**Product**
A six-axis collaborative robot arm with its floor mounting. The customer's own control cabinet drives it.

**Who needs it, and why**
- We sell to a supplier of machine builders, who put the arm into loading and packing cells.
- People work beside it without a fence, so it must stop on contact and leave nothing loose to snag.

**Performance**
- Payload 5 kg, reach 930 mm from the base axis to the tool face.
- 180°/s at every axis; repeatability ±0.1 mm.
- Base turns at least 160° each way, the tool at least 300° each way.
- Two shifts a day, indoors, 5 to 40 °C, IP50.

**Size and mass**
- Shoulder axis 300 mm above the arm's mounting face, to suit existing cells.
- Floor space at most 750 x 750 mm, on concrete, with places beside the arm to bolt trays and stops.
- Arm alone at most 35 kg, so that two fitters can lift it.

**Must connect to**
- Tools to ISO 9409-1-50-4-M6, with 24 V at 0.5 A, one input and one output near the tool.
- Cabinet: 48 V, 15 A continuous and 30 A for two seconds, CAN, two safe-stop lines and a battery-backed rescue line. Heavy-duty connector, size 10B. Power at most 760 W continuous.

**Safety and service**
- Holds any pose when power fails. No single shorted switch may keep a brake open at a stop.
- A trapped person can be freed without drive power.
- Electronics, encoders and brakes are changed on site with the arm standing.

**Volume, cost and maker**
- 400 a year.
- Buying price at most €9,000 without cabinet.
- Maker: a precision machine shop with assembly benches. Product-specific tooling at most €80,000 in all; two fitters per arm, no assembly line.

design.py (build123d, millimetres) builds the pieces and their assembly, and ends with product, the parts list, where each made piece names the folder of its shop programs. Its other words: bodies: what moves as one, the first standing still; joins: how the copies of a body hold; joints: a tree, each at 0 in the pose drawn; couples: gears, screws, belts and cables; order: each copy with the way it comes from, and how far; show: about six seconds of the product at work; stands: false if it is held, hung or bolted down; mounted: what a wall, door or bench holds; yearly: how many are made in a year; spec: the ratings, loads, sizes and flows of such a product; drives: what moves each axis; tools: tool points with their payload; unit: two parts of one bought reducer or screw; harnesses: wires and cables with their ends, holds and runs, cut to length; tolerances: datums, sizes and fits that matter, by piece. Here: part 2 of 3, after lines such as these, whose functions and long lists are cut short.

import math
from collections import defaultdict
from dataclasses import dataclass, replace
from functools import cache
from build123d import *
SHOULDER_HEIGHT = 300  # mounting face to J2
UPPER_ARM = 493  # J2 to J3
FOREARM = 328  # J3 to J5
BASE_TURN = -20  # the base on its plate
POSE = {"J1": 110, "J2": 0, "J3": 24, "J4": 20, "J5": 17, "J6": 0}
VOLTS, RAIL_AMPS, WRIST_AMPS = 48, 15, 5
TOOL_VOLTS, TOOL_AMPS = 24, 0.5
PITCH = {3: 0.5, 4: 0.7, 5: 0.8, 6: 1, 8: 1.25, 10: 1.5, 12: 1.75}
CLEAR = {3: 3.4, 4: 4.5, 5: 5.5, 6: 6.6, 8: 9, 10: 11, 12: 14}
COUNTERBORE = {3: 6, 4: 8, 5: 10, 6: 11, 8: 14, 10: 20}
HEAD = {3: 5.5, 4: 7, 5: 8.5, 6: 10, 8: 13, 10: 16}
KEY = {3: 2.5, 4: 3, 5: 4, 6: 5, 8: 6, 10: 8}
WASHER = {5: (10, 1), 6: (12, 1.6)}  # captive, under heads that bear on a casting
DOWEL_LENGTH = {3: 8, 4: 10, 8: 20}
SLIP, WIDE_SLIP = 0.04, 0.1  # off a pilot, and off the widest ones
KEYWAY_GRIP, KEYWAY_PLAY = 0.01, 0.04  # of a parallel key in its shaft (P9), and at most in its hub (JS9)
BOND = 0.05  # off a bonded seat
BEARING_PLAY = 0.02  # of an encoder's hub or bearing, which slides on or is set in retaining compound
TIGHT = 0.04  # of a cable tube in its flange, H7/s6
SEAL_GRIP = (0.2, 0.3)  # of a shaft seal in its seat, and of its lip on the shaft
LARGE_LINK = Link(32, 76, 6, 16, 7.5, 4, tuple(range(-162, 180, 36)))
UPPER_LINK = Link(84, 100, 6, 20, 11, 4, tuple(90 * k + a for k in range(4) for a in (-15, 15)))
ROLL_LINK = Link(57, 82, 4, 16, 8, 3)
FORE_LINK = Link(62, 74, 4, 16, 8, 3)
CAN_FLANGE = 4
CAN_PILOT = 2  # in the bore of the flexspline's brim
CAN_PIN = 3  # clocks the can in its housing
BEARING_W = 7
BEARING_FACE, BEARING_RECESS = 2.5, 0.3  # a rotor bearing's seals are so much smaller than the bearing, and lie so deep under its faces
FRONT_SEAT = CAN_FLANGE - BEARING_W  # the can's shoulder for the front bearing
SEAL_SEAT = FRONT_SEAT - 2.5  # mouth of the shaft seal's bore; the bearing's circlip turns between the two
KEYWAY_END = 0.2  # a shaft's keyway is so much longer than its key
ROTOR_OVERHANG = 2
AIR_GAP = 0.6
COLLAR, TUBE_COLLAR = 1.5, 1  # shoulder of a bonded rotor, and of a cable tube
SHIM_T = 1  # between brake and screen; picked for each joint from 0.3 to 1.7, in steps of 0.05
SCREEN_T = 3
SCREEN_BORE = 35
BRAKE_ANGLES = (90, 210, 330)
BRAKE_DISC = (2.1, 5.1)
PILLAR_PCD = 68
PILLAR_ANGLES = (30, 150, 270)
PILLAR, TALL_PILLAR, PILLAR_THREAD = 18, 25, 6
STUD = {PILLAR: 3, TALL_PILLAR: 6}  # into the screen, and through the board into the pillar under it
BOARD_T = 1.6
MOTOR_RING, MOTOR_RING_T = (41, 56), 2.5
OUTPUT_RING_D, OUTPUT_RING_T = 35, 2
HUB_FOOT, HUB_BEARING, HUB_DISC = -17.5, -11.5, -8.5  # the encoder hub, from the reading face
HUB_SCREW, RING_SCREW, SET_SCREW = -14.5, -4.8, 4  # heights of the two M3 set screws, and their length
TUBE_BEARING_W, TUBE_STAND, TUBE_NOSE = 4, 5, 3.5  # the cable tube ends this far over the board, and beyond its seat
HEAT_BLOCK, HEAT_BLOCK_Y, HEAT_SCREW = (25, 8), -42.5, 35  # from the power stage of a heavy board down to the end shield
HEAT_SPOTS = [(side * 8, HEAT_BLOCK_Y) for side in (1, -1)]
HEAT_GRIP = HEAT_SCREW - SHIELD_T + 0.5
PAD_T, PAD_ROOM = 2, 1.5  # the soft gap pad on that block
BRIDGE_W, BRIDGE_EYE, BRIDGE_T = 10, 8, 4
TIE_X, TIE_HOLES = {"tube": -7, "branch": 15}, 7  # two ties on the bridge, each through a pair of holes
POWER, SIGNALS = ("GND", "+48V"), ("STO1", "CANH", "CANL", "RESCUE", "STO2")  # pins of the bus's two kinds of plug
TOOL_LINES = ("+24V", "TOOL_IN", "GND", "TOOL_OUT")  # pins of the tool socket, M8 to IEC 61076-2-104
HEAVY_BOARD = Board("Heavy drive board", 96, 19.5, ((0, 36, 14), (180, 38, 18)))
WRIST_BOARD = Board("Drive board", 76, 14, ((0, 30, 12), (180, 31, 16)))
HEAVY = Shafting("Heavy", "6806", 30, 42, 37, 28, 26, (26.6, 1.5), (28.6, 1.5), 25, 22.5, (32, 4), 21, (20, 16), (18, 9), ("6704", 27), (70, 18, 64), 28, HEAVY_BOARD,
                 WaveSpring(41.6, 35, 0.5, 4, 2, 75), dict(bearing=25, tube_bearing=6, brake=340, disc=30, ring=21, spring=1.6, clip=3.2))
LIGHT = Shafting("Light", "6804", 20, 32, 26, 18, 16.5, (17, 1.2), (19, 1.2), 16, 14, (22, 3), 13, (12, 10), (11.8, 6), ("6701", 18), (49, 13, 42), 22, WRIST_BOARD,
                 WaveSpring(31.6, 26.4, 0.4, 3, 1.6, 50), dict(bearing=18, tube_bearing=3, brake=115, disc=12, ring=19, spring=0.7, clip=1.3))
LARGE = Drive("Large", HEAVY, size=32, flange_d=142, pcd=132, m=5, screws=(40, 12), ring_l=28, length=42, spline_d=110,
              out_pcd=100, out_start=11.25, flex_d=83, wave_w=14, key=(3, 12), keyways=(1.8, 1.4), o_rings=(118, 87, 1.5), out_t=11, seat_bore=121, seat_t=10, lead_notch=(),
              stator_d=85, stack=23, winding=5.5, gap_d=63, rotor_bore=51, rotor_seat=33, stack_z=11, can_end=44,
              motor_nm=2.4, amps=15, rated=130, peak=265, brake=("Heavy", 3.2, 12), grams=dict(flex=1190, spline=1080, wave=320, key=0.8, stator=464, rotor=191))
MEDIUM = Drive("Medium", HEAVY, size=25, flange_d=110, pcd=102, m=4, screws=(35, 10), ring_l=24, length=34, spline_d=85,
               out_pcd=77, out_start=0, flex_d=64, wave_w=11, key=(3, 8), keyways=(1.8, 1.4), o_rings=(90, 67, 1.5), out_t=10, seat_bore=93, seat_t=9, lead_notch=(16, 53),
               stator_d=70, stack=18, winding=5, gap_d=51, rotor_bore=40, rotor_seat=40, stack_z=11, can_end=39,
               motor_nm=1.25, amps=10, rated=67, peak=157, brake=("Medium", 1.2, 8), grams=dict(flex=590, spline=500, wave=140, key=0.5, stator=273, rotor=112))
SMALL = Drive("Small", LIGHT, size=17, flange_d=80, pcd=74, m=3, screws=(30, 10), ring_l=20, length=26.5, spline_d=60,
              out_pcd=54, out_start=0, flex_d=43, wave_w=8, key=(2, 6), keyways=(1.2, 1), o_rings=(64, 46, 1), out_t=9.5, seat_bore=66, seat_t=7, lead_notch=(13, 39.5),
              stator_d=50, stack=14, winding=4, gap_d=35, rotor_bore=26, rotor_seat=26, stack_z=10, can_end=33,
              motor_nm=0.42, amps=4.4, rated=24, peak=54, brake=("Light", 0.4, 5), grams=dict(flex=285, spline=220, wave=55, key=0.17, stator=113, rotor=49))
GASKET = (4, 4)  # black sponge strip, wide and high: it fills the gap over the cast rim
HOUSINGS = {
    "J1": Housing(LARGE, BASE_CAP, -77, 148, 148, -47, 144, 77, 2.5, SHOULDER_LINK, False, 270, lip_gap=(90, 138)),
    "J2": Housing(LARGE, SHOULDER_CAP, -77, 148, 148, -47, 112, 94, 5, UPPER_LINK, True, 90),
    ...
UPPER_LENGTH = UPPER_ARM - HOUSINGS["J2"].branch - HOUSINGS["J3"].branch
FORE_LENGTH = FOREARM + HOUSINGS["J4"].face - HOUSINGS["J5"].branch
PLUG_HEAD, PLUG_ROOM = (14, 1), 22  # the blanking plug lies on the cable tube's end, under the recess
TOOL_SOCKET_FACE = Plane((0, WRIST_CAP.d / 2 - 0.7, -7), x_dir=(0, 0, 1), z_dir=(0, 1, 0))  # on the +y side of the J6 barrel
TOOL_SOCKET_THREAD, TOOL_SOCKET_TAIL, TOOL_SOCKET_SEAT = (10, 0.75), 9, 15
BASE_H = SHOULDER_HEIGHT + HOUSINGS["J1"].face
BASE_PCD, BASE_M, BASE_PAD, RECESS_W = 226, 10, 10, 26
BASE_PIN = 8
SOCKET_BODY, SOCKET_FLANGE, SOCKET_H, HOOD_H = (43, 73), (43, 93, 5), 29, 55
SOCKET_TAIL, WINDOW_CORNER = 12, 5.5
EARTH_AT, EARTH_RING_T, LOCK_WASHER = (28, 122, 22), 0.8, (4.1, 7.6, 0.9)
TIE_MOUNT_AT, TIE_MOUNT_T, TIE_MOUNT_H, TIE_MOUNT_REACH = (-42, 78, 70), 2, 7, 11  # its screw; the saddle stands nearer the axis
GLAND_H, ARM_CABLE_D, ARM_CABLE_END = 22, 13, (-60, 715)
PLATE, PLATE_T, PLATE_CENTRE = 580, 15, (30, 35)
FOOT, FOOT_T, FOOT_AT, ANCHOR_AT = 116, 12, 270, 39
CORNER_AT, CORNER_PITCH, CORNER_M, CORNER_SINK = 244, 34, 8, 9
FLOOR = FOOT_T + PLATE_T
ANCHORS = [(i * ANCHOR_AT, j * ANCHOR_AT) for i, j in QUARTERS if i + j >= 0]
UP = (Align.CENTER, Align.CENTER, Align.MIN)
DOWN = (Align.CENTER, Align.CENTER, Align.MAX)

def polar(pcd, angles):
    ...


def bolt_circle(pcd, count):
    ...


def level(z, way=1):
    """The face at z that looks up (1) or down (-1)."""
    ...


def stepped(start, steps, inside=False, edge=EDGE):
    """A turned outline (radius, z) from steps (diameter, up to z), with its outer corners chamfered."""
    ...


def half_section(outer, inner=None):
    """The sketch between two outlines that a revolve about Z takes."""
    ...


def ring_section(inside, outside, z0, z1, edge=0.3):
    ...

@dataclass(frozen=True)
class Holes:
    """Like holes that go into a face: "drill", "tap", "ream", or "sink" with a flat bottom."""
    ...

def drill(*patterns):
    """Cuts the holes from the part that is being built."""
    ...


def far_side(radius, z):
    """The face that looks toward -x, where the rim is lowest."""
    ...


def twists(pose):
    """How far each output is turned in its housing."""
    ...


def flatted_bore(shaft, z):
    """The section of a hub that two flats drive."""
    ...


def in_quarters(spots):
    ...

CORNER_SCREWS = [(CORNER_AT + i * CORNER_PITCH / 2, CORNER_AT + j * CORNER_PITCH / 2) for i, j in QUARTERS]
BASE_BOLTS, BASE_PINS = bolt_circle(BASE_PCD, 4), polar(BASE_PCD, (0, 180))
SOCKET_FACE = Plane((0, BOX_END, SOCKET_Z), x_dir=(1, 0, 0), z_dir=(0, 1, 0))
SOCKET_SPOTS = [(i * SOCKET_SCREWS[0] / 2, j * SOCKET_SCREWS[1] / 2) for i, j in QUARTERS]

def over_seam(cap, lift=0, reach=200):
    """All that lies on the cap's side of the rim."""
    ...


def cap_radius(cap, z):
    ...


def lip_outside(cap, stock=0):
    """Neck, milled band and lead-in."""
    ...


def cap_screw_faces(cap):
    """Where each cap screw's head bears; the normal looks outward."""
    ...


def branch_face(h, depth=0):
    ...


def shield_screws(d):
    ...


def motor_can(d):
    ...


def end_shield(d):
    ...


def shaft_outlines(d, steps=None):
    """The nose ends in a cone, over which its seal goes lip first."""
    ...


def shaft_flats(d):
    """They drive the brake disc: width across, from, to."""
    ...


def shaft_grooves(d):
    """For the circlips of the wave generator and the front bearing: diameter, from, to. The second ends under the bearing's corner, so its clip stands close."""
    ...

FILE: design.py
def rotor_shaft(d):
    s, (across, start, end), (key_w, key_l) = d.shaft, shaft_flats(d), d.key
    with BuildPart() as shaft:
        revolve(half_section(*shaft_outlines(d)), Axis.Z)
        for floor, z0, z1 in shaft_grooves(d):
            revolve(ring_section(floor, s.bearing_d, z0, z1, 0), Axis.Z, mode=Mode.SUBTRACT)
        with Locations(*[(0, side * (across / 2 + 2), start) for side in (1, -1)]):
            Box(s.drive_d, 4, end - start, align=UP, mode=Mode.SUBTRACT)
        with BuildSketch(d.key_seat):
            SlotOverall(key_l + KEYWAY_END, key_w - KEYWAY_GRIP)
        extrude(amount=key_w, mode=Mode.SUBTRACT)
    return shaft.part


def hub_outlines(d=LARGE):
    z0, z1 = d.rotor_z
    return stepped(z0 - COLLAR, [(d.rotor_bore + 3, z0), (d.rotor_bore - BOND, z1)]), stepped(z0 - COLLAR, [(d.rotor_seat, z1)], True)


def make_rotor_hub():
    with BuildPart() as hub:
        revolve(half_section(*hub_outlines()), Axis.Z)
    return hub.part


def encoder_hub_outlines(s):
    """It stops on the shaft's last shoulder, carries the motor's ring, and holds the bearing that steadies the cable tube."""
    rim = 1.5 - MOTOR_RING_T
    return (stepped(HUB_FOOT, [(s.nose + 2 * SET_SCREW, HUB_DISC), (MOTOR_RING[1], -MOTOR_RING_T), (MOTOR_RING[0] - BOND, rim)], edge=0.3),
            stepped(HUB_FOOT, [(s.nose, HUB_BEARING), (s.tube_bearing[1] + BEARING_PLAY, HUB_BEARING + TUBE_BEARING_W),
                               (s.tube[0] + 2 * SET_SCREW + 2, -MOTOR_RING_T), (OUTPUT_RING_D + 2, rim)], True, 0.3))


def encoder_hub_holes(s):
    """Its own set screw, and the key's way to that of the output ring."""
    return [Holes("tap", 3, far_side(s.nose / 2 + SET_SCREW, HUB_SCREW), [(0, 0)], SET_SCREW + 0.5),
            Holes("drill", 3, far_side(MOTOR_RING[1] / 2, RING_SCREW), [(0, 0)], (MOTOR_RING[1] - s.tube[0]) / 2 - SET_SCREW)]


def encoder_hub(s):
    with BuildPart() as hub:
        revolve(half_section(*encoder_hub_outlines(s)), Axis.Z)
        drill(*encoder_hub_holes(s))
    return hub.part


def cable_tube_outlines(d):
    """Grommet, press seat, collar, journal of the bearing and the output ring, grommet."""
    (outside, inside), end_d, (start, end) = d.shaft.tube, d.shaft.tube_end[0], d.tube_z
    return (stepped(start, [(end_d - SLIP, d.boss_z), (end_d + TIGHT, d.collar_z), (d.shaft.nose, d.collar_z + TUBE_COLLAR), (outside - BEARING_PLAY, d.ring_z + 0.3), (end_d - SLIP, end)], edge=0.3),
            stepped(start, [(inside, end)], True, 0.3))


def cable_tube(d):
    with BuildPart() as tube:
        revolve(half_section(*cable_tube_outlines(d)), Axis.Z)
    return tube.part


def make_large_motor_can(): return motor_can(LARGE)
def make_medium_motor_can(): return motor_can(MEDIUM)
def make_small_motor_can(): return motor_can(SMALL)
def make_large_end_shield(): return end_shield(LARGE)
def make_medium_end_shield(): return end_shield(MEDIUM)
def make_small_end_shield(): return end_shield(SMALL)
def make_large_rotor_shaft(): return rotor_shaft(LARGE)
def make_medium_rotor_shaft(): return rotor_shaft(MEDIUM)
def make_small_rotor_shaft(): return rotor_shaft(SMALL)
def make_heavy_encoder_hub(): return encoder_hub(HEAVY)
def make_light_encoder_hub(): return encoder_hub(LIGHT)
def make_large_cable_tube(): return cable_tube(LARGE)
def make_medium_cable_tube(): return cable_tube(MEDIUM)
def make_small_cable_tube(): return cable_tube(SMALL)


PILLARS = polar(PILLAR_PCD, PILLAR_ANGLES)


def notched_disc(board, bore):
    """The outline of a board, and of the magnetic screen."""
    with BuildSketch() as disc:
        Circle(board.d / 2)
        for angle, radius, width in board.notches:
            with PolarLocations(radius + 10, 1, angle):
                RectangleRounded(20, width, 3, mode=Mode.SUBTRACT)
        fillet([v for v in disc.vertices() if math.hypot(v.X, v.Y) > board.d / 2 - 0.01], 1.5)
        Circle(bore / 2, mode=Mode.SUBTRACT)
    return disc.sketch


def screen_holes():
    return [Holes("tap", 3, level(SCREEN_T), PILLARS, SCREEN_T)]


def screen_blank():
    with BuildSketch() as blank:
        add(notched_disc(WRIST_BOARD, SCREEN_BORE))
        with Locations(*[spot for s in (HEAVY, LIGHT) for spot in polar(s.brake[2], BRAKE_ANGLES)]):
            Circle(CLEAR[3] / 2, mode=Mode.SUBTRACT)
    return blank.sketch


def make_magnetic_screen():
    with BuildPart() as screen:
        extrude(screen_blank(), SCREEN_T)
        drill(*screen_holes())
    return screen.part


def shim_blank(s):
    """It covers the brake's back, and is cut away under the pillars' studs."""
    with BuildSketch() as blank:
        Circle(s.brake[0] / 2)
        Circle(SCREEN_BORE / 2, mode=Mode.SUBTRACT)
        with Locations(*polar(s.brake[2], BRAKE_ANGLES)):
            Circle(CLEAR[3] / 2, mode=Mode.SUBTRACT)
        with Locations(*polar(PILLAR_PCD + 4, PILLAR_ANGLES)):
            Circle(5, mode=Mode.SUBTRACT)
    return blank.sketch


def setting_shim(s):
    with BuildPart() as shim:
        extrude(shim_blank(s), SHIM_T)
    return shim.part


def make_heavy_setting_shim(): return setting_shim(HEAVY)
def make_light_setting_shim(): return setting_shim(LIGHT)


def bare_board(board):
    with BuildPart() as laminate:
        extrude(notched_disc(board, board.bore), BOARD_T)
        with Locations(*PILLARS):
            Hole(1.6)
    return laminate.part


def make_drive_board(): return bare_board(WRIST_BOARD)
def make_heavy_drive_board(): return bare_board(HEAVY_BOARD)


HEAT_BLOCK_H = LARGE.board_z - LARGE.back - PAD_ROOM


def heat_block_holes():
    return [Holes("sink", COUNTERBORE[3], level(HEAT_BLOCK_H), HEAT_SPOTS, HEAT_BLOCK_H - HEAT_GRIP, True), Holes("drill", CLEAR[3], level(HEAT_GRIP), HEAT_SPOTS, HEAT_GRIP)]


def make_heat_block():
    with BuildPart() as block:
        with Locations((0, HEAT_BLOCK_Y)):
            Box(*HEAT_BLOCK, HEAT_BLOCK_H, align=UP)
        drill(*heat_block_holes())
    return block.part


def make_cable_bridge():
    with BuildPart() as bridge:
        with BuildSketch():
            SlotCenterToCenter(2 * PILLARS[0][0], BRIDGE_EYE)
            SlotOverall(2 * PILLARS[0][0], BRIDGE_W)
            with Locations(*[(x, 0) for x, _ in PILLARS[:2]], *[(x + side * TIE_HOLES / 2, 0) for x in TIE_X.values() for side in (1, -1)]):
                Circle(CLEAR[3] / 2, mode=Mode.SUBTRACT)
        extrude(amount=BRIDGE_T)
    return bridge.part


# ================================================================ bought units
def o_ring_groove(bore, cord, z0, way):
    return ring_section(bore, bore + 2.7 * cord, *sorted((z0, z0 + way * 0.78 * cord)), 0)


def make_flexspline(d):
    """The hat with the crossed roller bearing's outer ring."""
    cup, race, rim = d.flex_d / 2, d.spline_d / 2 + 0.3, d.flange_d / 2 - SLIP / 2
    with BuildPart() as hat:
        revolve(ring_section(2 * race, 2 * rim, -d.ring_l, 0), Axis.Z)
        revolve(ring_section(d.spline_d, 2 * race + 2, -CAN_PILOT - 1.4, 0), Axis.Z)  # brim, bored H7
        revolve(ring_section(2 * cup - 1, 2 * race + 2, -CAN_PILOT - 1.8, -CAN_PILOT - 1, 0), Axis.Z)
        revolve(ring_section(2 * cup - 1, 2 * cup, d.wave_z - 1, -CAN_PILOT - 1, 0), Axis.Z)
        revolve(o_ring_groove(d.o_rings[0], d.o_rings[2], 0, -1), Axis.Z, mode=Mode.SUBTRACT)
        drill(Holes("drill", CLEAR[d.m], level(0), bolt_circle(d.pcd, 12), d.ring_l))
    return hat.part


def make_circular_spline(d):
    """With the crossed roller bearing's inner ring."""
    with BuildPart() as spline:
        revolve(ring_section(d.flex_d + 0.6, d.spline_d - SLIP, -d.length, -CAN_PILOT - 2.2), Axis.Z)
        revolve(o_ring_groove(d.o_rings[1], d.o_rings[2], -d.length, 1), Axis.Z, mode=Mode.SUBTRACT)
        drill(Holes("drill", d.m, level(-d.length, -1), d.spline_taps, 2 * d.m))
    return spline.part


def make_wave_generator(d):
    with BuildPart() as cam:
        revolve(ring_section(d.shaft.drive_d, d.flex_d - 1.4, d.wave_z, d.wave_z + d.wave_w), Axis.Z)
        for z in (d.wave_z, d.wave_z + d.wave_w - 1):  # between the rings of its flexible bearing
            revolve(ring_section(0.8 * d.flex_d, 0.9 * d.flex_d, z, z + 1, 0), Axis.Z, mode=Mode.SUBTRACT)
        with Locations(d.key_seat):
            Box(d.wave_w, d.key[0] + KEYWAY_PLAY, sum(d.keyways), align=UP, mode=Mode.SUBTRACT)
    return cam.part


def make_parallel_key(width, length):
    with BuildPart() as key:
        with BuildSketch():
            SlotOverall(length, width)
        extrude(amount=width)
        chamfer(key.edges().filter_by(Plane.XY), 0.2)
    return key.part


def make_stator(d):
    z0, z1 = d.stack_z, d.stack_z + d.stack
    with BuildPart() as stator:
        revolve(ring_section(d.gap_d, d.stator_d, z0, z1), Axis.Z)
        revolve(ring_section(d.gap_d + 3, d.stator_d - 4, z0 - d.winding, z1 + d.winding, 1), Axis.Z)  # potted end windings
        with Locations(level(z0)), PolarLocations(d.gap_d / 2, 18):
            Box(2.4, 1.2, d.stack, align=UP, mode=Mode.SUBTRACT)  # slot mouths
    return stator.part


def make_rotor(d):
    outside = d.gap_d - 2 * AIR_GAP
    with BuildPart() as rotor:
        revolve(ring_section(d.rotor_bore, outside, *d.rotor_z), Axis.Z)
        with Locations(level(d.rotor_z[0])), PolarLocations(outside / 2, 20):
            Box(4, 0.5, d.stack + 2 * ROTOR_OVERHANG, align=UP, mode=Mode.SUBTRACT)  # between the magnets
    return rotor.part


def make_ring(inside, outside, width, edge=0.3):
    with BuildPart() as ring:
        revolve(ring_section(inside, outside, 0, width, edge), Axis.Z)
    return ring.part


def make_output_ring(s):
    """Magnet disc on a hub, whose end stops on the inner ring of the tube's bearing."""
    bore, foot = s.tube[0], HUB_BEARING + TUBE_BEARING_W
    with BuildPart() as ring:
        revolve(half_section(stepped(foot, [(bore + 2, foot + 0.5), (bore + 2 * SET_SCREW, -OUTPUT_RING_T), (OUTPUT_RING_D, 0)], edge=0.2), stepped(foot, [(bore, 0)], True, 0.3)), Axis.Z)
        drill(Holes("drill", 3, far_side(bore / 2 + SET_SCREW, RING_SCREW), [(0, 0)], SET_SCREW + 0.5))
    return ring.part


def make_gasket(cap):
    """Stuck on the rim and tucked under the lip's band; it is drawn at its free height."""
    with BuildPart() as strip:
        revolve(half_section(*[[(cap_radius(cap, z) - inset, z) for z in (cap.seam[0] - 1, cap.top)] for inset in (0, GASKET[0])]), Axis.Z)
        add(over_seam(cap), mode=Mode.INTERSECT)
        add(over_seam(cap, GASKET[1]), mode=Mode.SUBTRACT)
        add(lip_outside(cap), mode=Mode.SUBTRACT)
    return strip.part


def make_gap_pad():
    with BuildPart() as pad:
        Box(*HEAT_BLOCK, PAD_T, align=UP)
    return pad.part


def make_bearing_ring(bore, outside, width, outer, recess=0):
    third, play = (outside - bore) / 3, 0.1 * outer
    with BuildPart() as ring:
        revolve(ring_section(*((bore + third, outside) if outer else (bore, bore + third - 0.2)), 0, width), Axis.Z)
        revolve(ring_section(bore + third / 2, outside - third + play, 0.3 * width - play / 2, 0.7 * width + play / 2, 0), Axis.Z, mode=Mode.SUBTRACT if outer else Mode.ADD)
        if recess:
            for z in (0, width - recess):
                revolve(ring_section(bore, outside - BEARING_FACE, z, z + recess, 0), Axis.Z, mode=Mode.SUBTRACT)
    return ring.part


def make_lip_seal(shaft, outside, width):
    """Its open side, at z = width, faces the grease."""
    r, rim = (shaft - SEAL_GRIP[1]) / 2, (outside + SEAL_GRIP[0]) / 2
    with BuildPart() as seal:
        revolve(half_section([(rim - 0.3, 0), (rim, 0.3), (rim, width), (rim - 1, width), (rim - 1, 1), (r + 1.4, 1), (r + 0.8, width - 0.5)],
                             [(r + 0.6, 0), (r, width - 1.3), (r, width - 0.5)]), Axis.Z)
    return seal.part


def make_wave_spring(s):
    rise = (s.spring.fitted - s.spring.sheet) / 2
    rims = [Edge.make_spline([(x, y, rise + rise * math.cos(math.radians(30 * k))) for k, (x, y) in enumerate(polar(d, range(0, 360, 10)))], periodic=True)
            for d in (s.spring.inside, s.spring.outside)]
    with BuildPart() as spring:
        extrude(Face.make_surface_from_curves(*rims), s.spring.sheet, dir=(0, 0, 1))
    return spring.part


def make_circlip(groove_d, thickness):
    r = groove_d / 2
    with BuildPart() as clip:
        with BuildSketch():
            with Locations((0.6, 0)):
                Circle(r + 2.5)
            with Locations((-r - 1.6, 3.4), (-r - 1.6, -3.4)):
                Circle(2.2)
                Circle(0.9, mode=Mode.SUBTRACT)
            Circle(r, mode=Mode.SUBTRACT)
            Rectangle(r + 6, 2.8, align=(Align.MAX, Align.CENTER), mode=Mode.SUBTRACT)
        extrude(amount=thickness)
    return clip.part


def make_o_ring(bore, cord):
    with BuildPart() as ring:
        Torus((bore + cord) / 2, cord / 2)
    return ring.part


def make_brake(s):
    """Friction plate, armature and coil body on three sleeves."""
    outside, length, pcd = s.brake
    with BuildPart() as brake:
        for z0, z1 in ((0, BRAKE_DISC[0] - 0.1), (BRAKE_DISC[1] + 0.1, 7), (7.2, length)):
            revolve(ring_section(s.drive_d + 3, outside, z0, z1), Axis.Z)
        with Locations(*polar(pcd, BRAKE_ANGLES)):
            Cylinder(2.6, length, align=UP)
            Hole(CLEAR[3] / 2)
    return brake.part


def make_brake_disc(s):
    with BuildPart() as disc:
        revolve(ring_section(s.nose - 1, s.brake[2] - 7, *BRAKE_DISC), Axis.Z)
        revolve(ring_section(s.nose - 1, s.drive_d + 2.4, 0.5, 8), Axis.Z)
        extrude(flatted_bore(s, 0), 9, mode=Mode.SUBTRACT)
    return disc.part


def make_tube_grommet(s):
    """Stretched over the cable tube's end, which is z = 0."""
    outside, inside = s.tube_end[0], s.tube[1]
    with BuildPart() as grommet:
        revolve(half_section(stepped(-3.5, [(outside + 2, 1.5)]), stepped(-3.5, [(outside - 0.5, 0), (inside - 0.4, 1.5)], True)), Axis.Z)
    return grommet.part


def make_pillar(length):
    with BuildPart() as pillar:
        with BuildSketch():
            RegularPolygon(2.75, 6, major_radius=False)
        extrude(amount=length)
        Cylinder(1.5, STUD[length], align=DOWN)
        drill(Holes("drill", 3, level(length), [(0, 0)], PILLAR_THREAD + 1))
    return pillar.part


def make_screw(m, length):
    """ISO 4762."""
    with BuildPart() as screw:
        revolve(half_section([(0.38 * m, -length), (m / 2, 0.12 * m - length), (m / 2, 0), (HEAD[m] / 2, 0), (HEAD[m] / 2, 0.9 * m), (HEAD[m] / 2 - 0.1 * m, m)]), Axis.Z)
        with BuildSketch(level(m)):
            RegularPolygon(KEY[m] / 2, 6, major_radius=False)
        extrude(amount=-0.55 * m, mode=Mode.SUBTRACT)
    return screw.part


def make_washer_screw(m, length):
    """With a captive washer, which bears on z = 0."""
    outside, thick = WASHER[m]
    with BuildPart() as screw:
        with Locations(level(thick)):
            add(make_screw(m, length))
        Cylinder(outside / 2, thick, align=UP)
    return screw.part


def make_set_screw():
    """ISO 4026 M3."""
    with BuildPart() as screw:
        revolve(half_section([(1.15, -SET_SCREW), (1.5, 0.36 - SET_SCREW), (1.5, 0)]), Axis.Z)
        with BuildSketch():
            RegularPolygon(0.75, 6, major_radius=False)
        extrude(amount=-1.5, mode=Mode.SUBTRACT)
    return screw.part


def make_cap_screw():
    """ISO 7380 M3 x 8."""
    with BuildPart() as screw:
        revolve(half_section([(1.15, -8), (1.5, -7.6), (1.5, 0), (2.85, 0), (2.85, 0.25), (2.6, 0.7), (1.9, 1.3), (1.2, 1.65)]), Axis.Z)
        with BuildSketch(level(1.65)):
            RegularPolygon(1, 6, major_radius=False)
        extrude(amount=-1.1, mode=Mode.SUBTRACT)
    return screw.part


def make_pin(d, length):
    with BuildPart() as pin:
        Cylinder(d / 2, length, align=UP)
        chamfer(pin.edges().filter_by(GeomType.CIRCLE), d / 10)
    return pin.part


def make_anchor_nut():
    """ISO 4032 M12."""
    with BuildPart() as nut:
        with BuildSketch():
            RegularPolygon(9, 6, major_radius=False)
        extrude(amount=10.8)
        revolve(half_section([(9, 0), (11, 1.6), (11, 9.2), (9, 10.8)], [(6, 0), (6, 10.8)]), Axis.Z, mode=Mode.INTERSECT)
    return nut.part


def make_blanking_plug():
    """Its head bears on z = 0."""
    with BuildPart() as plug:
        revolve(half_section(stepped(-PLUG_HEAD[1], [(PLUG_HEAD[0], 0), (LIGHT.tube[1] + 0.8, 5)], edge=0.5)), Axis.Z)
    return plug.part


def make_tie_mount():
    """A saddle beside the eye for its screw."""
    with BuildPart() as mount:
        with BuildSketch():
            SlotCenterPoint((0, TIE_MOUNT_REACH / 2), (0, 0), 12)
            Circle(CLEAR[4] / 2, mode=Mode.SUBTRACT)
        extrude(amount=TIE_MOUNT_T)
        with Locations((0, TIE_MOUNT_REACH)):
            Box(7, 9, TIE_MOUNT_H, align=UP)
        with Locations((0, TIE_MOUNT_REACH, TIE_MOUNT_H - 3.5)):
            Box(7, 5, 2, align=UP, mode=Mode.SUBTRACT)
    return mount.part


def make_tool_socket():
    """Screwed into the wall, with its collar on z = 0."""
    with BuildPart() as socket:
        with BuildSketch():
            RegularPolygon(6, 6, major_radius=False)
        extrude(amount=3)
        Cylinder(TOOL_SOCKET_THREAD[0] / 2, TOOL_SOCKET_TAIL, align=DOWN)
        revolve(ring_section(5.4, 8, -4, 3, 0), Axis.Z, mode=Mode.SUBTRACT)
        drill(Holes("drill", 1, level(3), bolt_circle(3.5, 4), 7))
    return socket.part


def make_socket():
    """Bulkhead housing with its insert and two locking levers."""
    with BuildPart() as socket:
        for (wide, long), radius, high in ((SOCKET_FLANGE[:2], 4, SOCKET_FLANGE[2]), (SOCKET_BODY, 5, SOCKET_H), ((33, 62), 6, -SOCKET_TAIL)):
            with BuildSketch():
                RectangleRounded(wide, long, radius)
            extrude(amount=high)
        for side in (1, -1):
            with Locations(*[(i * (SOCKET_BODY[0] / 2 + 2), side * 27, 12) for i in (1, -1)]):
                Box(2.5, 12, SOCKET_H + 4, align=UP)
            with Locations((0, side * 27, 18)):
                Cylinder(3, SOCKET_BODY[0] + 9, rotation=(0, 90, 0))
        drill(Holes("drill", CLEAR[4], level(SOCKET_FLANGE[2]), SOCKET_SPOTS, SOCKET_FLANGE[2]))
    return socket.part


def make_hood():
    """The arm cable's plug, with its gland."""
    with BuildPart() as hood:
        with BuildSketch(level(SOCKET_H)):
            RectangleRounded(*SOCKET_BODY, 5)
        extrude(amount=HOOD_H)
        fillet(hood.edges().group_by(Axis.Z)[-1], 3)
        with BuildSketch(level(SOCKET_H + HOOD_H)):
            RegularPolygon(15, 6, major_radius=False)
        extrude(amount=6)
        revolve(half_section(stepped(SOCKET_H + HOOD_H + 4, [(27, SOCKET_H + HOOD_H + GLAND_H)], edge=2)), Axis.Z)
    return hood.part


# ================================================================ frames
def next_frame(distance):
    """From an output, to the housing whose branch faces it."""
    return Plane((0, 0, -distance), x_dir=(0, 0, 1), z_dir=(1, 0, 0)).location


TWIST = twists(POSE)
BASE = Pos(0, 0, FLOOR) * Rot(0, 0, BASE_TURN)
FRAME = {"J1": BASE * Pos(0, 0, SHOULDER_HEIGHT) * Rot(0, 0, -TWIST["J1"])}
FRAME["J2"] = FRAME["J1"] * (Rot(0, 0, TWIST["J2"]) * next_frame(HOUSINGS["J1"].branch - HOUSINGS["J2"].face)).inverse()
FRAME["J3"] = FRAME["J2"] * Pos(UPPER_ARM, 0, 0) * Rot(0, 0, 180)
FRAME["J4"] = FRAME["J3"] * Rot(0, 0, TWIST["J3"]) * next_frame(HOUSINGS["J4"].branch - HOUSINGS["J3"].face)
FRAME["J5"] = FRAME["J4"] * Rot(0, 0, TWIST["J4"]) * next_frame(FOREARM)
FRAME["J6"] = FRAME["J5"] * Rot(0, 0, TWIST["J5"]) * next_frame(HOUSINGS["J6"].branch - HOUSINGS["J5"].face)
SEAT = {j: FRAME[j] * Pos(0, 0, h.seat) for j, h in HOUSINGS.items()}

# The link that carries each drive, the link on its output, its output flange and its cap.
CARRIES = {"J1": ("shoulder", "base", "Large output flange", "J1 cap"), "J2": ("upper arm", "shoulder", "Shoulder output flange", "J2 cap"),
           "J3": ("upper arm", "elbow", "Elbow output flange", "J3 cap"), "J4": ("elbow", "forearm", "Roll output flange", "J4 cap"),
           "J5": ("forearm", "wrist", "Wrist output flange", "Wrist cap"), "J6": ("wrist", "tool", "Tool flange", "Wrist cap")}
LINKS = ["base", "shoulder", "upper arm", "elbow", "forearm", "wrist", "tool"]


def point(frame, *xyz):
    return [round(v, 3) for v in (frame * Pos(*xyz)).position]


def way(frame, *xyz):
    return [round(v, 6) for v in ((frame * Pos(*xyz)).position - frame.position).normalized()]


# ================================================================ copies, joins and order of assembly
# Socket screws are class 12.9 and set with thread locker; those of the caps go in dry, and the earth screw has a lock washer.
# Between the links they are drawn to 4 (M4), 6.3 (M5) and 9 kN (M6 and M10). At a friction of 0.15 that holds 510 (J1), 545 (J2), 215 (J3)
#   and 160 N m (J5): three times the rated torque at least, and more than the brakes. Their washers press the castings with 115 MPa at most.
#   Tilted by 323 (J2) and 54 N m (J5) about the pattern's weak axis, a screw's share is 2.9 and 0.7 kN.
# Boards, encoder rings, brakes and the wires between joints are reached under the caps, and come off without breaking a bond. So are the
#   screws on the outputs of J2 and J5: a long key tightens or undoes them past the drive of J1 or J6, which stays whole and calibrated.
#   For three of those on the J3 output, the J4 board and its pillars come off first.
#   For a reducer or a motor, the arm parts there or at its outside screws, and that one joint goes to the bench.
PLACES, BODIES, JOINS, SCREWS, NAMED = defaultdict(list), {link: [] for link in LINKS}, [], {}, defaultdict(dict)


def put(piece, body, place):
    PLACES[piece].append(place)
    BODIES.setdefault(body, []).append(f"{piece}-{len(PLACES[piece])}")
    return BODIES[body][-1]


def screws(m, length, body, face, spots):
    """Socket screws whose heads bear on that face."""
    SCREWS[f"Screw M{m}x{length}"] = (m, length)
    return [put(f"Screw M{m}x{length}", body, face * Pos(*spot)) for spot in spots]


def step(copies, frame, side, travel):
    """The copies come along the frame's z, from above (1) or below (-1)."""
    return {"put": [copies] if isinstance(copies, str) else list(copies), "from": way(frame, 0, 0, side), "travel": travel}


def fit_motor(j):
    """Builds the motor in its can, aside."""
    d, s, at, body, rotor = HOUSINGS[j].drive, HOUSINGS[j].drive.shaft, SEAT[j], CARRIES[j][0], f"{j} rotor"
    can, stator, shield = (put(f"{d.name} {piece}", body, at) for piece in ("motor can", "stator", "end shield"))
    shaft, magnets = put(f"{d.name} rotor shaft", rotor, at), put(f"{d.name} rotor", rotor, at)
    stack = [shaft, *([put("Rotor hub", rotor, at)] if d.rotor_seat < d.rotor_bore else []), magnets]
    seal = put(f"{s.name} shaft seal", body, at * level(SEAL_SEAT - 0.5, -1).location)
    front, rear = ([put(f"{s.name} bearing outer ring", body, at * Pos(0, 0, z)), put(f"{s.name} bearing inner ring", rotor, at * Pos(0, 0, z))]
                   for z in (FRONT_SEAT, d.bearing_z))
    clip = put(f"{s.name} bearing circlip", rotor, at * Pos(0, 0, FRONT_SEAT - s.journal_groove[1]))
    key = put(f"{d.name} parallel key", rotor, at * d.key_seat.location)
    spring = put(f"{s.name} wave spring", body, at * Pos(0, 0, d.bearing_z + BEARING_W))
    # The front bearing is fast on the shaft, between a shoulder and a circlip, and in the can, and takes the wave generator's thrust either way.
    # It goes, wet with retaining compound, into the can warmed to 80 C; the compound holds it when the motor runs hot. The rear one floats under its spring.
    # Pilot, bearing seat and register of the can are turned in one chucking, and so are spigot and seat of the shield. Only the pilot and the
    # rear bearing have play: it lets the wave generator stand 0.009 off the reducer's axis, 0.015 with run-out, where it floats by 0.02.
    JOINS.extend([[stator, can, "glue"], [seal, can, "press"], [front[0], can, "press"], [shield, can, "press"], [front[1], shaft, "press"], [rear[1], shaft, "press"],
                  [clip, shaft, "snap"], [key, shaft, "press"], *[[outer, inner, "glue"] for inner, outer in zip(stack, stack[1:])]])
    NAMED[j].update(stator=stator, magnets=magnets, shaft=shaft)
    return {"group": f"{j} motor", "steps": [
        {"put": [can]}, step(seal, at, 1, 70), step(stator, at, 1, 60),
        {"group": f"{j} rotor", "steps": [{"put": [shaft]}, *[step(ring, at, 1, 80) for ring in [*stack[1:], rear]], step(front, at, -1, 70), step(clip, at, -1, 70)]},
        step(f"@{j} rotor", at, 1, 110), step(spring, at, 1, 50), step(shield, at, 1, 50),
        step(screws(3, 10, body, at * Pos(0, 0, d.back), shield_screws(d)), at, 1, 50), step(key, at * d.key_seat.location, 1, 70)]}

def fit_reducer(j):
    """From the output end: motor, reducer, circlip, and the output flange with its cable tube. The stator's leads go ahead, and lie in the bulkhead's notch."""
    d, s, at, (body, driven, flange_name, _) = HOUSINGS[j].drive, HOUSINGS[j].drive.shaft, SEAT[j], CARRIES[j]
    out, squeeze, motor = at * Rot(0, 0, TWIST[j]), 0.39 * d.o_rings[2], fit_motor(j)
    unit = [put(f"{d.name} flexspline", body, at), put(f"{d.name} circular spline", driven, out), put(f"{d.name} wave generator", f"{j} rotor", at)]
    flange, tube = put(flange_name, driven, out), put(f"{d.name} cable tube", driven, out)
    seal, clip = put(f"{s.name} nose seal", driven, out * Pos(0, 0, d.seal_z)), put(f"{s.name} circlip", f"{j} rotor", at * Pos(0, 0, d.wave_z - s.groove[1]))
    JOINS.extend([[tube, flange, "press"], [seal, flange, "press"], [clip, NAMED[j]["shaft"], "snap"]])
    NAMED[j].update(spline=unit[1], wave=unit[2], tube=tube)
    pin = put(f"Dowel {CAN_PIN}", body, at * Pos(d.pcd / 2, 0, CAN_FLANGE - DOWEL_LENGTH[CAN_PIN] / 2 + 0.2))
    mouth = put("Blanking plug", driven, at * Pos(0, 0, d.tube_z[0])) if j == "J6" else put(f"{s.name} tube grommet", driven, at * level(d.tube_z[0], -1).location)
    JOINS.append([mouth, tube, "press"])
    return [step(pin, at, -1, 60), motor, step(f"@{j} motor", at, -1, 130), step(put(f"{d.name} brim O-ring", body, at * Pos(0, 0, -squeeze)), at, -1, 60), step(unit, at, -1, 60),
            step(screws(d.m, d.screws[0], body, at * level(-d.ring_l, -1).location, bolt_circle(d.pcd, 12)), at, -1, 70), step(clip, at, -1, 20),
            step(put(f"{d.name} spline O-ring", driven, out * Pos(0, 0, squeeze - d.length)), at, -1, 20),
            {"group": f"{j} output", "steps": [{"put": [flange]}, step(tube, at, 1, 40), step(seal, at, 1, 150)]}, step(f"@{j} output", at, -1, 150),
            step(screws(d.m, d.screws[1], driven, out * level(d.face + d.m + 0.5, -1).location, HOUSINGS[j].spline_screws), at, -1, 40), step(mouth, at, -1, 20)]


def fit_heat_block(j):
    d, at, body = HOUSINGS[j].drive, SEAT[j], CARRIES[j][0]
    block, pad = put("Heat block", body, at * Pos(0, 0, d.back)), put("Gap pad", body, at * Pos(0, HEAT_BLOCK_Y, d.back + HEAT_BLOCK_H))
    JOINS.append([pad, block, "glue"])
    return [block, screws(3, HEAT_SCREW, body, at * Pos(0, 0, d.back + HEAT_GRIP), HEAT_SPOTS), pad]


def fit_encoders(j):
    """Hub and output ring each go down to a stop, and a set screw locks them there; the ring's takes only 0.15 N m, which spares the thin tube."""
    s, at, driven, rotor = HOUSINGS[j].drive.shaft, SEAT[j], CARRIES[j][1], f"{j} rotor"
    face = at * Pos(0, 0, HOUSINGS[j].drive.ring_z)
    hub, motor_ring = put(f"{s.name} encoder hub", rotor, face), put("Motor encoder ring", rotor, face * Pos(0, 0, -MOTOR_RING_T))
    steady = [put(f"{s.name} tube bearing {ring} ring", on, face * Pos(0, 0, HUB_BEARING)) for ring, on in (("outer", rotor), ("inner", driven))]
    in_hub, in_ring = (face * far_side((seat - BEARING_PLAY) / 2 + SET_SCREW, z).location for seat, z in ((s.nose, HUB_SCREW), (s.tube[0], RING_SCREW)))
    JOINS.extend([[motor_ring, hub, "glue"], [steady[0], hub, "glue"]])
    return [{"group": f"{j} encoder", "steps": [{"put": [hub]}, step(steady, at, 1, 20), step(motor_ring, at, 1, 20)]}, step(f"@{j} encoder", at, 1, 150),
            step(put("Set screw", rotor, in_hub), in_hub, 1, 80),
            {"group": f"{j} output ring", "steps": [{"put": [put(f"{s.name} output encoder ring", driven, face)]}, step(put("Set screw", driven, in_ring), in_ring, 1, 20)]},
            step(f"@{j} output ring", at, 1, 150)]


def fit_electrics(j):
    """From the cap end: brake, shim, screen, pillars, encoders, heat block, board and cable bridge."""
    # The shim is picked first. The rings are tried on their stops and their mean height over the end shield is gauged; the shim is that height
    # plus READ_GAP, less the gauged stack of brake, screen and pillars. Step, gauge, the rings' difference and the chip then leave each reader
    # 0.5 +/- 0.2 of air at worst (+/- 0.12 as a rule), and the gap pad is squeezed by 10 to 40%. A new brake gets a new shim.
    d, s, at, (body, driven, _, _) = HOUSINGS[j].drive, HOUSINGS[j].drive.shaft, SEAT[j], CARRIES[j]
    top, bridge_z = d.board_z + BOARD_T, d.board_z + BOARD_T + TALL_PILLAR
    brake = [put(f"{d.brake[0]} brake", body, at * Pos(0, 0, d.back)), put(f"{d.brake[0]} brake disc", f"{j} rotor", at * Pos(0, 0, d.back))]
    grommet = put(f"{s.name} tube grommet", driven, at * Pos(0, 0, d.tube_z[1]))
    board, bridge = put(s.board.name, body, at * Pos(0, 0, d.board_z)), put("Cable bridge", body, at * Pos(0, PILLARS[0][1], bridge_z))
    JOINS.append([grommet, NAMED[j]["tube"], "press"])
    under = [brake, put(f"{s.name} setting shim", body, at * Pos(0, 0, d.shim_z)), put("Magnetic screen", body, at * Pos(0, 0, d.screen_z)),
             screws(3, s.brake_screw, body, at * Pos(0, 0, d.screen_z + SCREEN_T), polar(s.brake[2], BRAKE_ANGLES)),
             [put("Pillar", body, at * Pos(x, y, d.screen_z + SCREEN_T)) for x, y in PILLARS]]
    over = [*(fit_heat_block(j) if s is HEAVY else []), board, grommet,
            [put("Tall pillar", body, at * Pos(x, y, top)) for x, y in PILLARS[:2]], screws(3, 6, body, at * Pos(0, 0, top), PILLARS[2:]),
            bridge, screws(3, 8, body, at * Pos(0, 0, bridge_z + BRIDGE_T), PILLARS[:2])]
    NAMED[j].update(brake=brake[0], board=board, bridge=bridge, last=over[-1][0])
    return [*[step(copies, at, 1, 150) for copies in under], *fit_encoders(j), *[step(copies, at, 1, 150) for copies in over]]


def bolt_on(link, body, face, comes):
    """A dowel into the face, then what comes onto it from its +z."""
    return [step(put(f"Dowel {link.pin}", body, face * Pos(link.pcd / 2, 0, -DOWEL_LENGTH[link.pin] / 2)), face, 1, 15), step(comes, face, 1, 30)]


def link_screws(link, body, face, travel):
    return step([put(f"Washer screw M{link.m}x{link.length}", body, face * Pos(x, y, link.grip)) for x, y in link.bolts], face, 1, travel)


def outside_screws(m, length, body, face, spots):
    """Screws that are brought in from the side, then down into their holes."""
    return [{"put": screws(m, length, body, face, [spot]), "path": [[(length + 2) * v for v in way(face, 0, 0, 1)], [30 * v for v in way(face, *spot, 0)]]}
            for spot in spots]


def flange_screws(link, body, face):
    return outside_screws(link.m, link.length, body, face * Pos(0, 0, link.grip), link.bolts)


def output_face(j):
    return SEAT[j] * Rot(0, 0, TWIST[j]) * level(HOUSINGS[j].drive.face, -1).location


def fit_pair(first, second):
    """Two joints at right angles: the second housing is bolted to the first one's output while it is empty."""
    for j in (first, second):
        NAMED[j]["housing"] = put(f"{j} housing", CARRIES[j][0], FRAME[j])
    link, body, face = HOUSINGS[second].link, CARRIES[second][0], output_face(first)
    return [{"put": [NAMED[first]["housing"]]}, *fit_reducer(first), *fit_electrics(first),
            *bolt_on(link, body, face, NAMED[second]["housing"]), link_screws(link, body, face, HOUSINGS[second].cap.d + 20),
            *fit_reducer(second), *fit_electrics(second)]


def fit_base():
    base, at = put("Base", "base", BASE), BASE * SOCKET_FACE.location
    saddle = BASE * Pos(*TIE_MOUNT_AT) * level(0, -1).location
    lug = BASE * Pos(*EARTH_AT) * level(-EARTH_RING_T, -1).location
    washer, earth = put("Lock washer", "base", lug), screws(4, 8, "base", lug * Pos(0, 0, LOCK_WASHER[2]), [(0, 0)])
    NAMED["base"].update(earth=earth[0])
    return [*bolt_on(LARGE_LINK, "base", output_face("J1"), base), link_screws(LARGE_LINK, "base", output_face("J1"), BASE_H + 20),
            step(put("Tie mount", "base", saddle), BASE, -1, BASE_H), step(screws(4, 10, "base", saddle * Pos(0, 0, TIE_MOUNT_T), [(0, 0)]), BASE, -1, BASE_H),
            step(put("Socket", "base", at), at, 1, 30),
            step(screws(4, 12, "base", at * Pos(0, 0, SOCKET_FLANGE[2]), SOCKET_SPOTS), at, 1, 60), step(washer, BASE, -1, 40), step(earth, BASE, -1, 40)]


def fit_stand():
    plate = Pos(*PLATE_CENTRE, 0)
    feet = [plate * Rot(0, 0, 90 * k) * Pos(FOOT_AT, FOOT_AT, 0) for k in range(4)]
    anchors = [foot * Pos(*spot) for foot in feet for spot in ANCHORS]
    pins = [put(f"Dowel {BASE_PIN}", "base", BASE * Pos(x, y, -DOWEL_LENGTH[BASE_PIN] / 2)) for x, y in BASE_PINS]
    stack = [put("Floor plate", "base", plate * Pos(0, 0, FOOT_T)), screws(CORNER_M, 16, "base", plate * Pos(0, 0, FLOOR - CORNER_SINK), in_quarters(CORNER_SCREWS)),
             *[[put(piece, "base", at * Pos(0, 0, z)) for at in anchors] for piece, z in (("Anchor", 0), ("Anchor washer", FOOT_T), ("Anchor nut", FOOT_T + 2.5))], pins]
    return [{"put": [put("Foot", "base", at) for at in feet]}, *[step(copies, plate, 1, 40) for copies in stack]]


def fit_tube(name, body, links, start, length, group):
    """A tube on the face start, and the next pair of joints on its far end."""
    tube, end = put(name, body, start), start * Pos(0, 0, length)
    return [*bolt_on(links[0], body, start, tube), *flange_screws(links[0], body, start),
            group, *bolt_on(links[1], body, end, "@" + group["group"]), *flange_screws(links[1], body, end * Rot(180, 0, 0))]


def fit_cap(j):
    body, faces = CARRIES[j][0], [FRAME[j] * face.location for face in cap_screw_faces(HOUSINGS[j].cap)]
    gasket = put(f"{CARRIES[j][3]} gasket", body, FRAME[j])
    JOINS.append([gasket, NAMED[j]["housing"], "glue"])
    return [step(gasket, FRAME[j], 1, 140), step(put(CARRIES[j][3], body, FRAME[j]), FRAME[j], 1, 140), *[step(put("Cap screw", body, face), face, 1, 12) for face in faces]]


SHOULDER = {"group": "shoulder", "steps": [*fit_pair("J2", "J1"), *fit_base()]}
ELBOW = {"group": "elbow", "steps": fit_pair("J3", "J4")}
TOOL_SOCKET = FRAME["J6"] * TOOL_SOCKET_FACE.location
WRIST = {"group": "wrist", "steps": [*fit_pair("J5", "J6"), step(put("Tool socket", "wrist", TOOL_SOCKET), TOOL_SOCKET, 1, 20)]}
ORDER = [*fit_stand(), SHOULDER, step("@shoulder", BASE, 1, 40),
         *outside_screws(BASE_M, 25, "base", BASE * Pos(0, 0, BASE_PAD), BASE_BOLTS),
         *fit_tube("Upper tube", "upper arm", (UPPER_LINK, UPPER_LINK), FRAME["J2"] * branch_face(HOUSINGS["J2"]).location, UPPER_LENGTH, ELBOW),
         *fit_tube("Forearm tube", "forearm", (ROLL_LINK, FORE_LINK), output_face("J4"), FORE_LENGTH, WRIST)]
ARM_JOINED = ORDER[-1]["put"][0]
ORDER += [*[one for j in HOUSINGS for one in fit_cap(j)], step(put("Hood", "base", BASE * SOCKET_FACE.location), BASE * SOCKET_FACE.location, 1, 40)]

# ================================================================ wiring
# Rails: 48 V, 15 A without end and 30 A for two seconds, behind a slow 15 A fuse and a braking resistor (51 V) in the cabinet. It is looped
#   from board to board in AWG16 PTFE (15.6 A) as far as J3, and from there, 5 A without end behind that board's 7 A fuse F2, in AWG20 PTFE (8.8 A).
#   Behind its own 1 A fuse each board feeds the brake and makes 12 V 0.6 A (gates), 5 V 0.6 A (CAN, encoders) and 3.3 V 0.3 A
#   (controller); a wrist board also 24 V 0.5 A.
# Motors: three-phase bridge of the joint's own board, socket J3, on the stator's leads; 30, 18 and 8 A rms at peak torque, by size.
#   Their crests are 42.4, 25.5 and 11.3 A. A heavy board reads +/-66 A and trips at 55 (33 at J3); a wrist board reads +/-16.5 A and trips at 14.5.
#   The link bears 15 A of ripple on a heavy board and 3 A on a wrist board, where rated torque draws 9.8 and 2.9 A at most.
# Heat: a thermistor in each winding (socket J8) and one beside each bridge; the controller cuts back from 100 and 80 C.
# Brakes: 48 V, socket J4, switched in both poles: the feed by Q13 (STO2), the return by Q8 (STO1) and Q7 (controller) in series, so no one
#   short keeps a brake open. The coil discharges against 29 V, and they close in about 25 ms. The controller reads the coil's return
#   (BRAKE_SENSE). At every reset it must stand at 48 V with only Q7 open, and with only Q8, and fall to 0 V with Q13 open too; while the
#   arm runs it must rise at each test pulse of STO1. Else a switch or Q10 is shorted, or the coil is open, and the arm stops and stays so.
# Encoders: readers U9 (motor) and U10 (output) sit on the board's underside over their rings, and need no cable.
# Stop: category 1. The button starts a powered ramp, and the cabinet's safety relay drops STO1 and STO2 0.5 s later (48 V, 3 mA a board,
#   fused at 0.5 A, with test pulses in turn). Either line opens the brake's coil at once, and takes the gate drivers' supply 70 to 120 ms
#   later, whatever the controller does: the motor holds until the brake does. Each line and each switch is read back at every reset.
# Rescue: a key switch in the cabinet puts its 48 V battery (fused at 1 A) on RESCUE. Button SW1 under a cap then opens that joint's brake
#   for as long as it is held, with no drive power, no controller and the stop pressed. The arm has to be supported meanwhile. Its switch Q10
#   bridges only the return: with the stop pressed, the coil has no feed but the key's.
# Tool: 24 V, one output and one input, from socket J7 of the J6 board to the M8 socket in that joint's housing.
# Earth: from the socket to its own screw in the base. The last board's second pair of bus sockets is spare.
# The bus is of loose, fine-stranded PTFE wires, tied with each joint in the middle of its travel. Half a turn on the stretch along the axis
#   is 1450 degrees a metre at most (J5), where AWG16 bears 1700 and AWG20 2500. All plugs are crimped on beforehand, and pass the cable
#   tubes one after the other; a draw cord takes the two long harnesses through the arm's tubes.
# Commands: CAN, ended at the last board. Its two wires are a twisted pair, and are listed singly
COLOURS = {"GND": "black", "+48V": "red", "STO1": "orange", "CANH": "yellow", "CANL": "green", "RESCUE": "white", "STO2": "violet"}
BUNDLE = {16: 4.4, 20: 3.6}  # across the bus, by the gauge of its supply wires
BUS_SOCKETS = {"tube": ("J1", "J5"), "branch": ("J2", "J6")}  # power and signals, by the way that the wires leave a joint
SOCKET_PITCH = (14, 6.7)
TAILS = {("Heavy", "tube"): (27, 35), ("Heavy", "branch"): (26, 35), ("Light", "tube"): (28, 34), ("Light", "branch"): (26, 35)}  # from a tie to its two plugs
WRIST_FEED, WRIST_TAIL = ("J3", "tube"), 35  # to the fused socket that feeds the wrist


def bus_end(j, through, gauge, side):
    """The two bus plugs on a joint's board, the tie on the bridge over them, and the runs between."""
    d = HOUSINGS[j].drive
    plugs = dict(zip((f"{side}_power", f"{side}_signals"), zip(BUS_SOCKETS[through], TAILS[d.shaft.name, through])))
    if (j, through) == WRIST_FEED:
        plugs[f"{side}_power"] = "J7", WRIST_TAIL
    z = d.board_z + BOARD_T + TALL_PILLAR + BRIDGE_T + BUNDLE[gauge] / 2
    return ({end: {"board": NAMED[j]["board"], "ref": ref, "keyed": "like sockets carry the same bus"} for end, (ref, _) in plugs.items()},
            {f"{side}_tie": {"tie": NAMED[j]["bridge"], "at": point(SEAT[j], TIE_X[through], PILLARS[0][1], z), "along": way(SEAT[j], 0, 1, 0)}},
            [[end, length, f"{side}_tie"] for end, (_, length) in plugs.items()])


def bus_way(j, through):
    """From the bridge, out through the cable tube or out through the branch."""
    h, d = HOUSINGS[j], HOUSINGS[j].drive
    if through == "tube":
        return [point(SEAT[j], 0, 0, z) for z in (d.board_z + 10, 0, d.tube_z[0])]
    drop = {"J1": [(36, 0, 112), (46, 0, 80), (54, 0, 54)], "J2": [(36, 0, 114), (58, 0, 80), (h.branch, 0, -h.seat)],
            "J3": [(34, 0, 108), (44, 0, 76), (54, 0, 50), (h.branch, 0, -h.seat)], "J4": [(27, 1, 92)],
            "J5": [(27, 1, 94), (34.5, 0, 70), (36, 0, 52), (44, 0, 38), (h.branch, 0, -h.seat)], "J6": [(26, 1, 95), (33, 0, 72), (33.5, 0, 56)]}[j]
    return [point(SEAT[j], *spot) for spot in drop]


def bus_wires(gauge, amps, first=("in_power", "in_signals"), skip=0, fused=False):
    return [*[["WRIST_48V>" * (fused and net != "GND") + net, f"{first[0]}.{pin}", f"out_power.{pin}", f"AWG{gauge} PTFE flex {COLOURS[net]}", amps] for pin, net in enumerate(POWER, 1)],
            *[[net, f"{first[1]}.{pin + skip}", f"out_signals.{pin}", f"AWG26 PTFE flex {COLOURS[net]}", 0.05] for pin, net in enumerate(SIGNALS, 1)]]


def bus_link(start, end, gauge, amps, length, after, **dress):
    (ends, tie, tails), (far_ends, far_tie, far_tails) = bus_end(*start, gauge, "in"), bus_end(*end, gauge, "out")
    return {"name": f"Bus {start[0]} to {end[0]}", "after": after, "ends": ends | far_ends, "holds": tie | far_tie,
            "runs": [*tails, {"via": ["in_tie", length, *bus_way(*start), *reversed(bus_way(*end)), "out_tie"], **dress}, *far_tails],
            "wires": bus_wires(gauge, amps, fused=start == WRIST_FEED)}


def base_link(gauge, amps, lengths):
    socket, (plugs, tie, tails) = BASE * SOCKET_FACE.location, bus_end("J1", "tube", gauge, "out")
    x, y, z = Vector(TIE_MOUNT_AT) - (0, TIE_MOUNT_REACH, TIE_MOUNT_H + BUNDLE[gauge] / 2)
    pins = {str(k + 1): point(socket, (k // 5 - 0.5) * SOCKET_PITCH[0], (k % 5 - 2) * SOCKET_PITCH[1], -SOCKET_TAIL) for k in range(len(POWER + SIGNALS))}
    terminal = {"on": "Socket-1", "by": "ferrule", "out": way(socket, 0, 0, -1)}
    return [{"name": "Bus base to J1", "after": NAMED["base"]["earth"], "ends": {"in": terminal | {"at": point(socket, 0, 0, -SOCKET_TAIL), "pins": pins}} | plugs,
             "holds": {"in_tie": {"tie": "Tie mount-1", "at": point(BASE, x, y, z), "along": way(BASE, 0, 1, 0)}} | tie,
             "runs": [["in", lengths[0], point(BASE, x / 2, 94, z + 8), "in_tie"],
                      ["in_tie", lengths[1], point(BASE, x / 2, 20, z + 15), point(BASE, 0, 0, z + 70), *reversed(bus_way("J1", "tube")), "out_tie"], *tails],
             "wires": bus_wires(gauge, amps, ("in", "in"), len(POWER))},
            {"name": "Earth", "after": NAMED["base"]["earth"],
             "ends": {"in": terminal | {"at": point(socket, 0, 4 * SOCKET_PITCH[1], -SOCKET_TAIL)},
                      "out": {"on": NAMED["base"]["earth"], "by": "ring M4", "at": point(BASE, *EARTH_AT), "out": way(BASE, 0, -1, 0), "row": way(BASE, 0, 0, -1)}},
             "runs": [["in", lengths[2], point(BASE, 12, 90, 36), "out"]], "wires": [["PE", "in.1", "out.1", "1.5 mm2 green-yellow"]]}]


def joint_leads(j):
    """The own leads of the stator, its thermistor and the brake, up past the notch in the board."""
    d, at, ends = HOUSINGS[j].drive, SEAT[j], {"by": "lead", "out": way(SEAT[j], -1, 0, 0), "row": way(SEAT[j], 0, 1, 0)}
    (gauge, motor, sensor, brake), notch, winding = LEADS[d], -d.shaft.board.notches[1][1] - 4.5, d.stack_z + d.stack + d.winding / 2
    return [{"name": f"{j} motor leads", "after": NAMED[j]["last"],
             "ends": {"coil": ends | {"on": NAMED[j]["stator"], "at": point(at, 2 - d.stator_d / 2, -2, winding), "pitch": 3},
                      "plug": {"board": NAMED[j]["board"], "ref": "J3"}},
             "runs": [["coil", motor, point(at, -d.can_d / 2 - 8.5, -3, d.back), point(at, min(notch, -d.can_d / 2), -4, d.board_z), point(at, notch + 3, -11, d.board_z + 30), "plug"]],
             "wires": [[phase, f"coil.{k}", f"plug.{k}", f"AWG{gauge} silicone {colour}", d.amps] for k, (phase, colour) in enumerate(zip("UVW", ("brown", "black", "grey")), 1)]},
            {"name": f"{j} thermistor leads", "after": NAMED[j]["last"],
             "ends": {"coil": ends | {"on": NAMED[j]["stator"], "at": point(at, 2.4 - d.stator_d / 2, 5, winding), "pitch": 1},
                      "plug": {"board": NAMED[j]["board"], "ref": "J8"}},
             "runs": [["coil", sensor, point(at, -d.can_d / 2 - 8.5, 4, d.back), point(at, min(notch, -d.can_d / 2), 2, d.board_z), point(at, notch + 2, 0, d.board_z + 15), "plug"]],
             "wires": [[net, f"coil.{k}", f"plug.{k}", "AWG26 PTFE white", 0.001] for k, net in enumerate(("WINDING", "GND"), 1)]},
            {"name": f"{j} brake leads", "after": NAMED[j]["last"],
             "ends": {"coil": ends | {"on": NAMED[j]["brake"], "at": point(at, 0.4 - d.shaft.brake[0] / 2, 5, d.shim_z - 4), "pitch": 1.3},
                      "plug": {"board": NAMED[j]["board"], "ref": "J4"}},
             "runs": [["coil", brake, point(at, notch, 5.5, d.board_z), point(at, notch + 2, 6.5, d.board_z + 18), "plug"]],
             "wires": [[net, f"coil.{k}", f"plug.{k}", f"AWG26 silicone {colour}", round(d.brake[2] / VOLTS, 2)] for k, (net, colour) in enumerate((("BRAKE_48V", "red"), ("BRAKE", "blue")), 1)]}]


def tool_leads(length):
    """The tool socket's own leads, under the way of the link screws' key and up past the notch in the board."""
    at, z = SEAT["J6"], TOOL_SOCKET_FACE.origin.Z - HOUSINGS["J6"].seat
    return {"name": "Tool leads", "after": "Tool socket-1",
            "ends": {"socket": {"on": "Tool socket-1", "by": "lead", "at": point(TOOL_SOCKET, 0, 0, -TOOL_SOCKET_TAIL), "out": way(TOOL_SOCKET, 0, 0, -1), "row": way(at, 0, 0, 1), "pitch": 1},
                     "plug": {"board": NAMED["J6"]["board"], "ref": "J7"}},
            "runs": [["socket", length, point(at, -12, 33, z - 2), point(at, -24, 25, z - 4), point(at, -33, 13, z), point(at, -41, 7, SMALL.screen_z + 5), point(at, -40, 7, SMALL.board_z + 5),
                      point(at, -28, 11, SMALL.board_z + 22), "plug"]],
            "wires": [[net, f"socket.{k}", f"plug.{k}", f"AWG26 PTFE flex {colour}", TOOL_AMPS] for k, (net, colour) in enumerate(zip(TOOL_LINES, ("brown", "white", "blue", "black")), 1)]}


def arm_cable(length):
    socket = BASE * SOCKET_FACE.location
    return {"name": "Arm cable", "runs": [["hood", length, "floor"]],
            "ends": {"hood": {"on": "Socket-1", "drawn": "Hood-1", "by": "heavy-duty", "at": point(socket, 0, 0, SOCKET_H + HOOD_H + GLAND_H), "out": way(socket, 0, 0, 1), "amps": 16},
                     "floor": {"by": "open", "at": [*ARM_CABLE_END, ARM_CABLE_D / 2], "out": [0.6, -0.8, 0]}},
            "cables": [{"kind": "3x2.5 screened robot cable with five signal cores of 0.25", "d": ARM_CABLE_D, "from": "hood", "to": "floor", "amps": RAIL_AMPS}]}


LEADS = {LARGE: (16, 120, 100, 65), MEDIUM: (16, 120, 100, 65), SMALL: (20, 110, 90, 65)}  # gauge of the phase leads; lengths of these, the thermistor's and the brake's
HARNESSES = [*base_link(16, RAIL_AMPS, (85, 385, 85)),
             bus_link(("J1", "branch"), ("J2", "tube"), 16, RAIL_AMPS, 310, NAMED["J1"]["last"]),
             bus_link(("J2", "branch"), ("J3", "branch"), 16, 10, 580, ARM_JOINED, cover="ties"),
             bus_link(("J3", "tube"), ("J4", "branch"), 20, WRIST_AMPS, 235, NAMED["J4"]["last"]),
             bus_link(("J4", "tube"), ("J5", "branch"), 20, 4, 415, ARM_JOINED),
             bus_link(("J5", "tube"), ("J6", "branch"), 20, 3, 240, NAMED["J6"]["last"]),
             *[harness for j in HOUSINGS for harness in joint_leads(j)], tool_leads(125), arm_cable(535)]

# ================================================================ pieces
RED, BLACK = "#c8143a paint", "#1c1c1e paint"
SHIM_STOCK = "stainless steel 304"
CAST, BAR = "aluminium A356", "aluminium 6061-T6"  # the castings are solution treated and aged to T6 before they are machined


def made(name, material, finish):
    return {name: {"folder": name.lower().replace(" ", "_"), "material": material, "finish": finish}}


def bought(name, sold_as, material, finish, grams, **more):
    return {name: {"bought": sold_as, "material": material, "finish": finish, "grams": grams, **more}}


def thread(male, d, start, end):
    return {"male": male, "d": d, "pitch": PITCH[d], "from": [round(v, 3) for v in start], "to": [round(v, 3) for v in end]}


def drive_pieces(d):
    reducer = f"strain wave reducer, hat unit {d.size} with crossed roller bearing, 100 to 1, {d.flange_d} x {d.length}"
    motor = f"frameless torque motor {d.stator_d} x {d.stack}, bore {d.rotor_bore}, {d.motor_nm} N m, 3000 rpm, 48 V, with 10k thermistor"
    s, (kind, holds, watts) = d.shaft, d.brake
    brake = f"spring-applied brake {holds} N m, 48 V {watts} W, bore {s.drive_d}, {s.brake[0]} x {s.brake[1]}"  # slim type for hollow shafts, sizes estimated
    taps = [thread(False, d.m, (x, y, -d.length), (x, y, 2 * d.m - d.length)) for x, y in d.spline_taps]
    return {**made(f"{d.name} motor can", BAR, "aluminium"), **made(f"{d.name} end shield", BAR, "aluminium"),
            **made(f"{d.name} rotor shaft", "alloy steel 42CrMo4", "ground steel"), **made(f"{d.name} cable tube", BAR, "aluminium"),
            **bought(f"{d.name} flexspline", reducer, "alloy steel", "grey steel", d.grams["flex"]),
            **bought(f"{d.name} circular spline", reducer, "bearing steel", "bright steel", d.grams["spline"], threads=taps),
            **bought(f"{d.name} wave generator", reducer, "alloy steel", "bright steel", d.grams["wave"]),
            **bought(f"{d.name} parallel key", f"parallel key DIN6885 A {d.key[0]} x {d.key[0]} x {d.key[1]}, steel C45", "steel C45", "bright steel", d.grams["key"]),
            **bought(f"{d.name} stator", motor, "laminated silicon steel, potted copper", "copper", d.grams["stator"]),
            **bought(f"{d.name} rotor", motor, "steel ring with neodymium magnets", "nickel", d.grams["rotor"]),
            **bought(f"{kind} brake", brake, "mild steel S235", "zinc steel", s.grams["brake"]),
            **bought(f"{kind} brake disc", brake, "steel hub with linings", "black linings", s.grams["disc"]),
            **{f"{d.name} {where} O-ring": {"bought": f"ORING {bore}x{d.o_rings[2]}", "material": "rubber NBR"} for where, bore in zip(("brim", "spline"), d.o_rings)}}
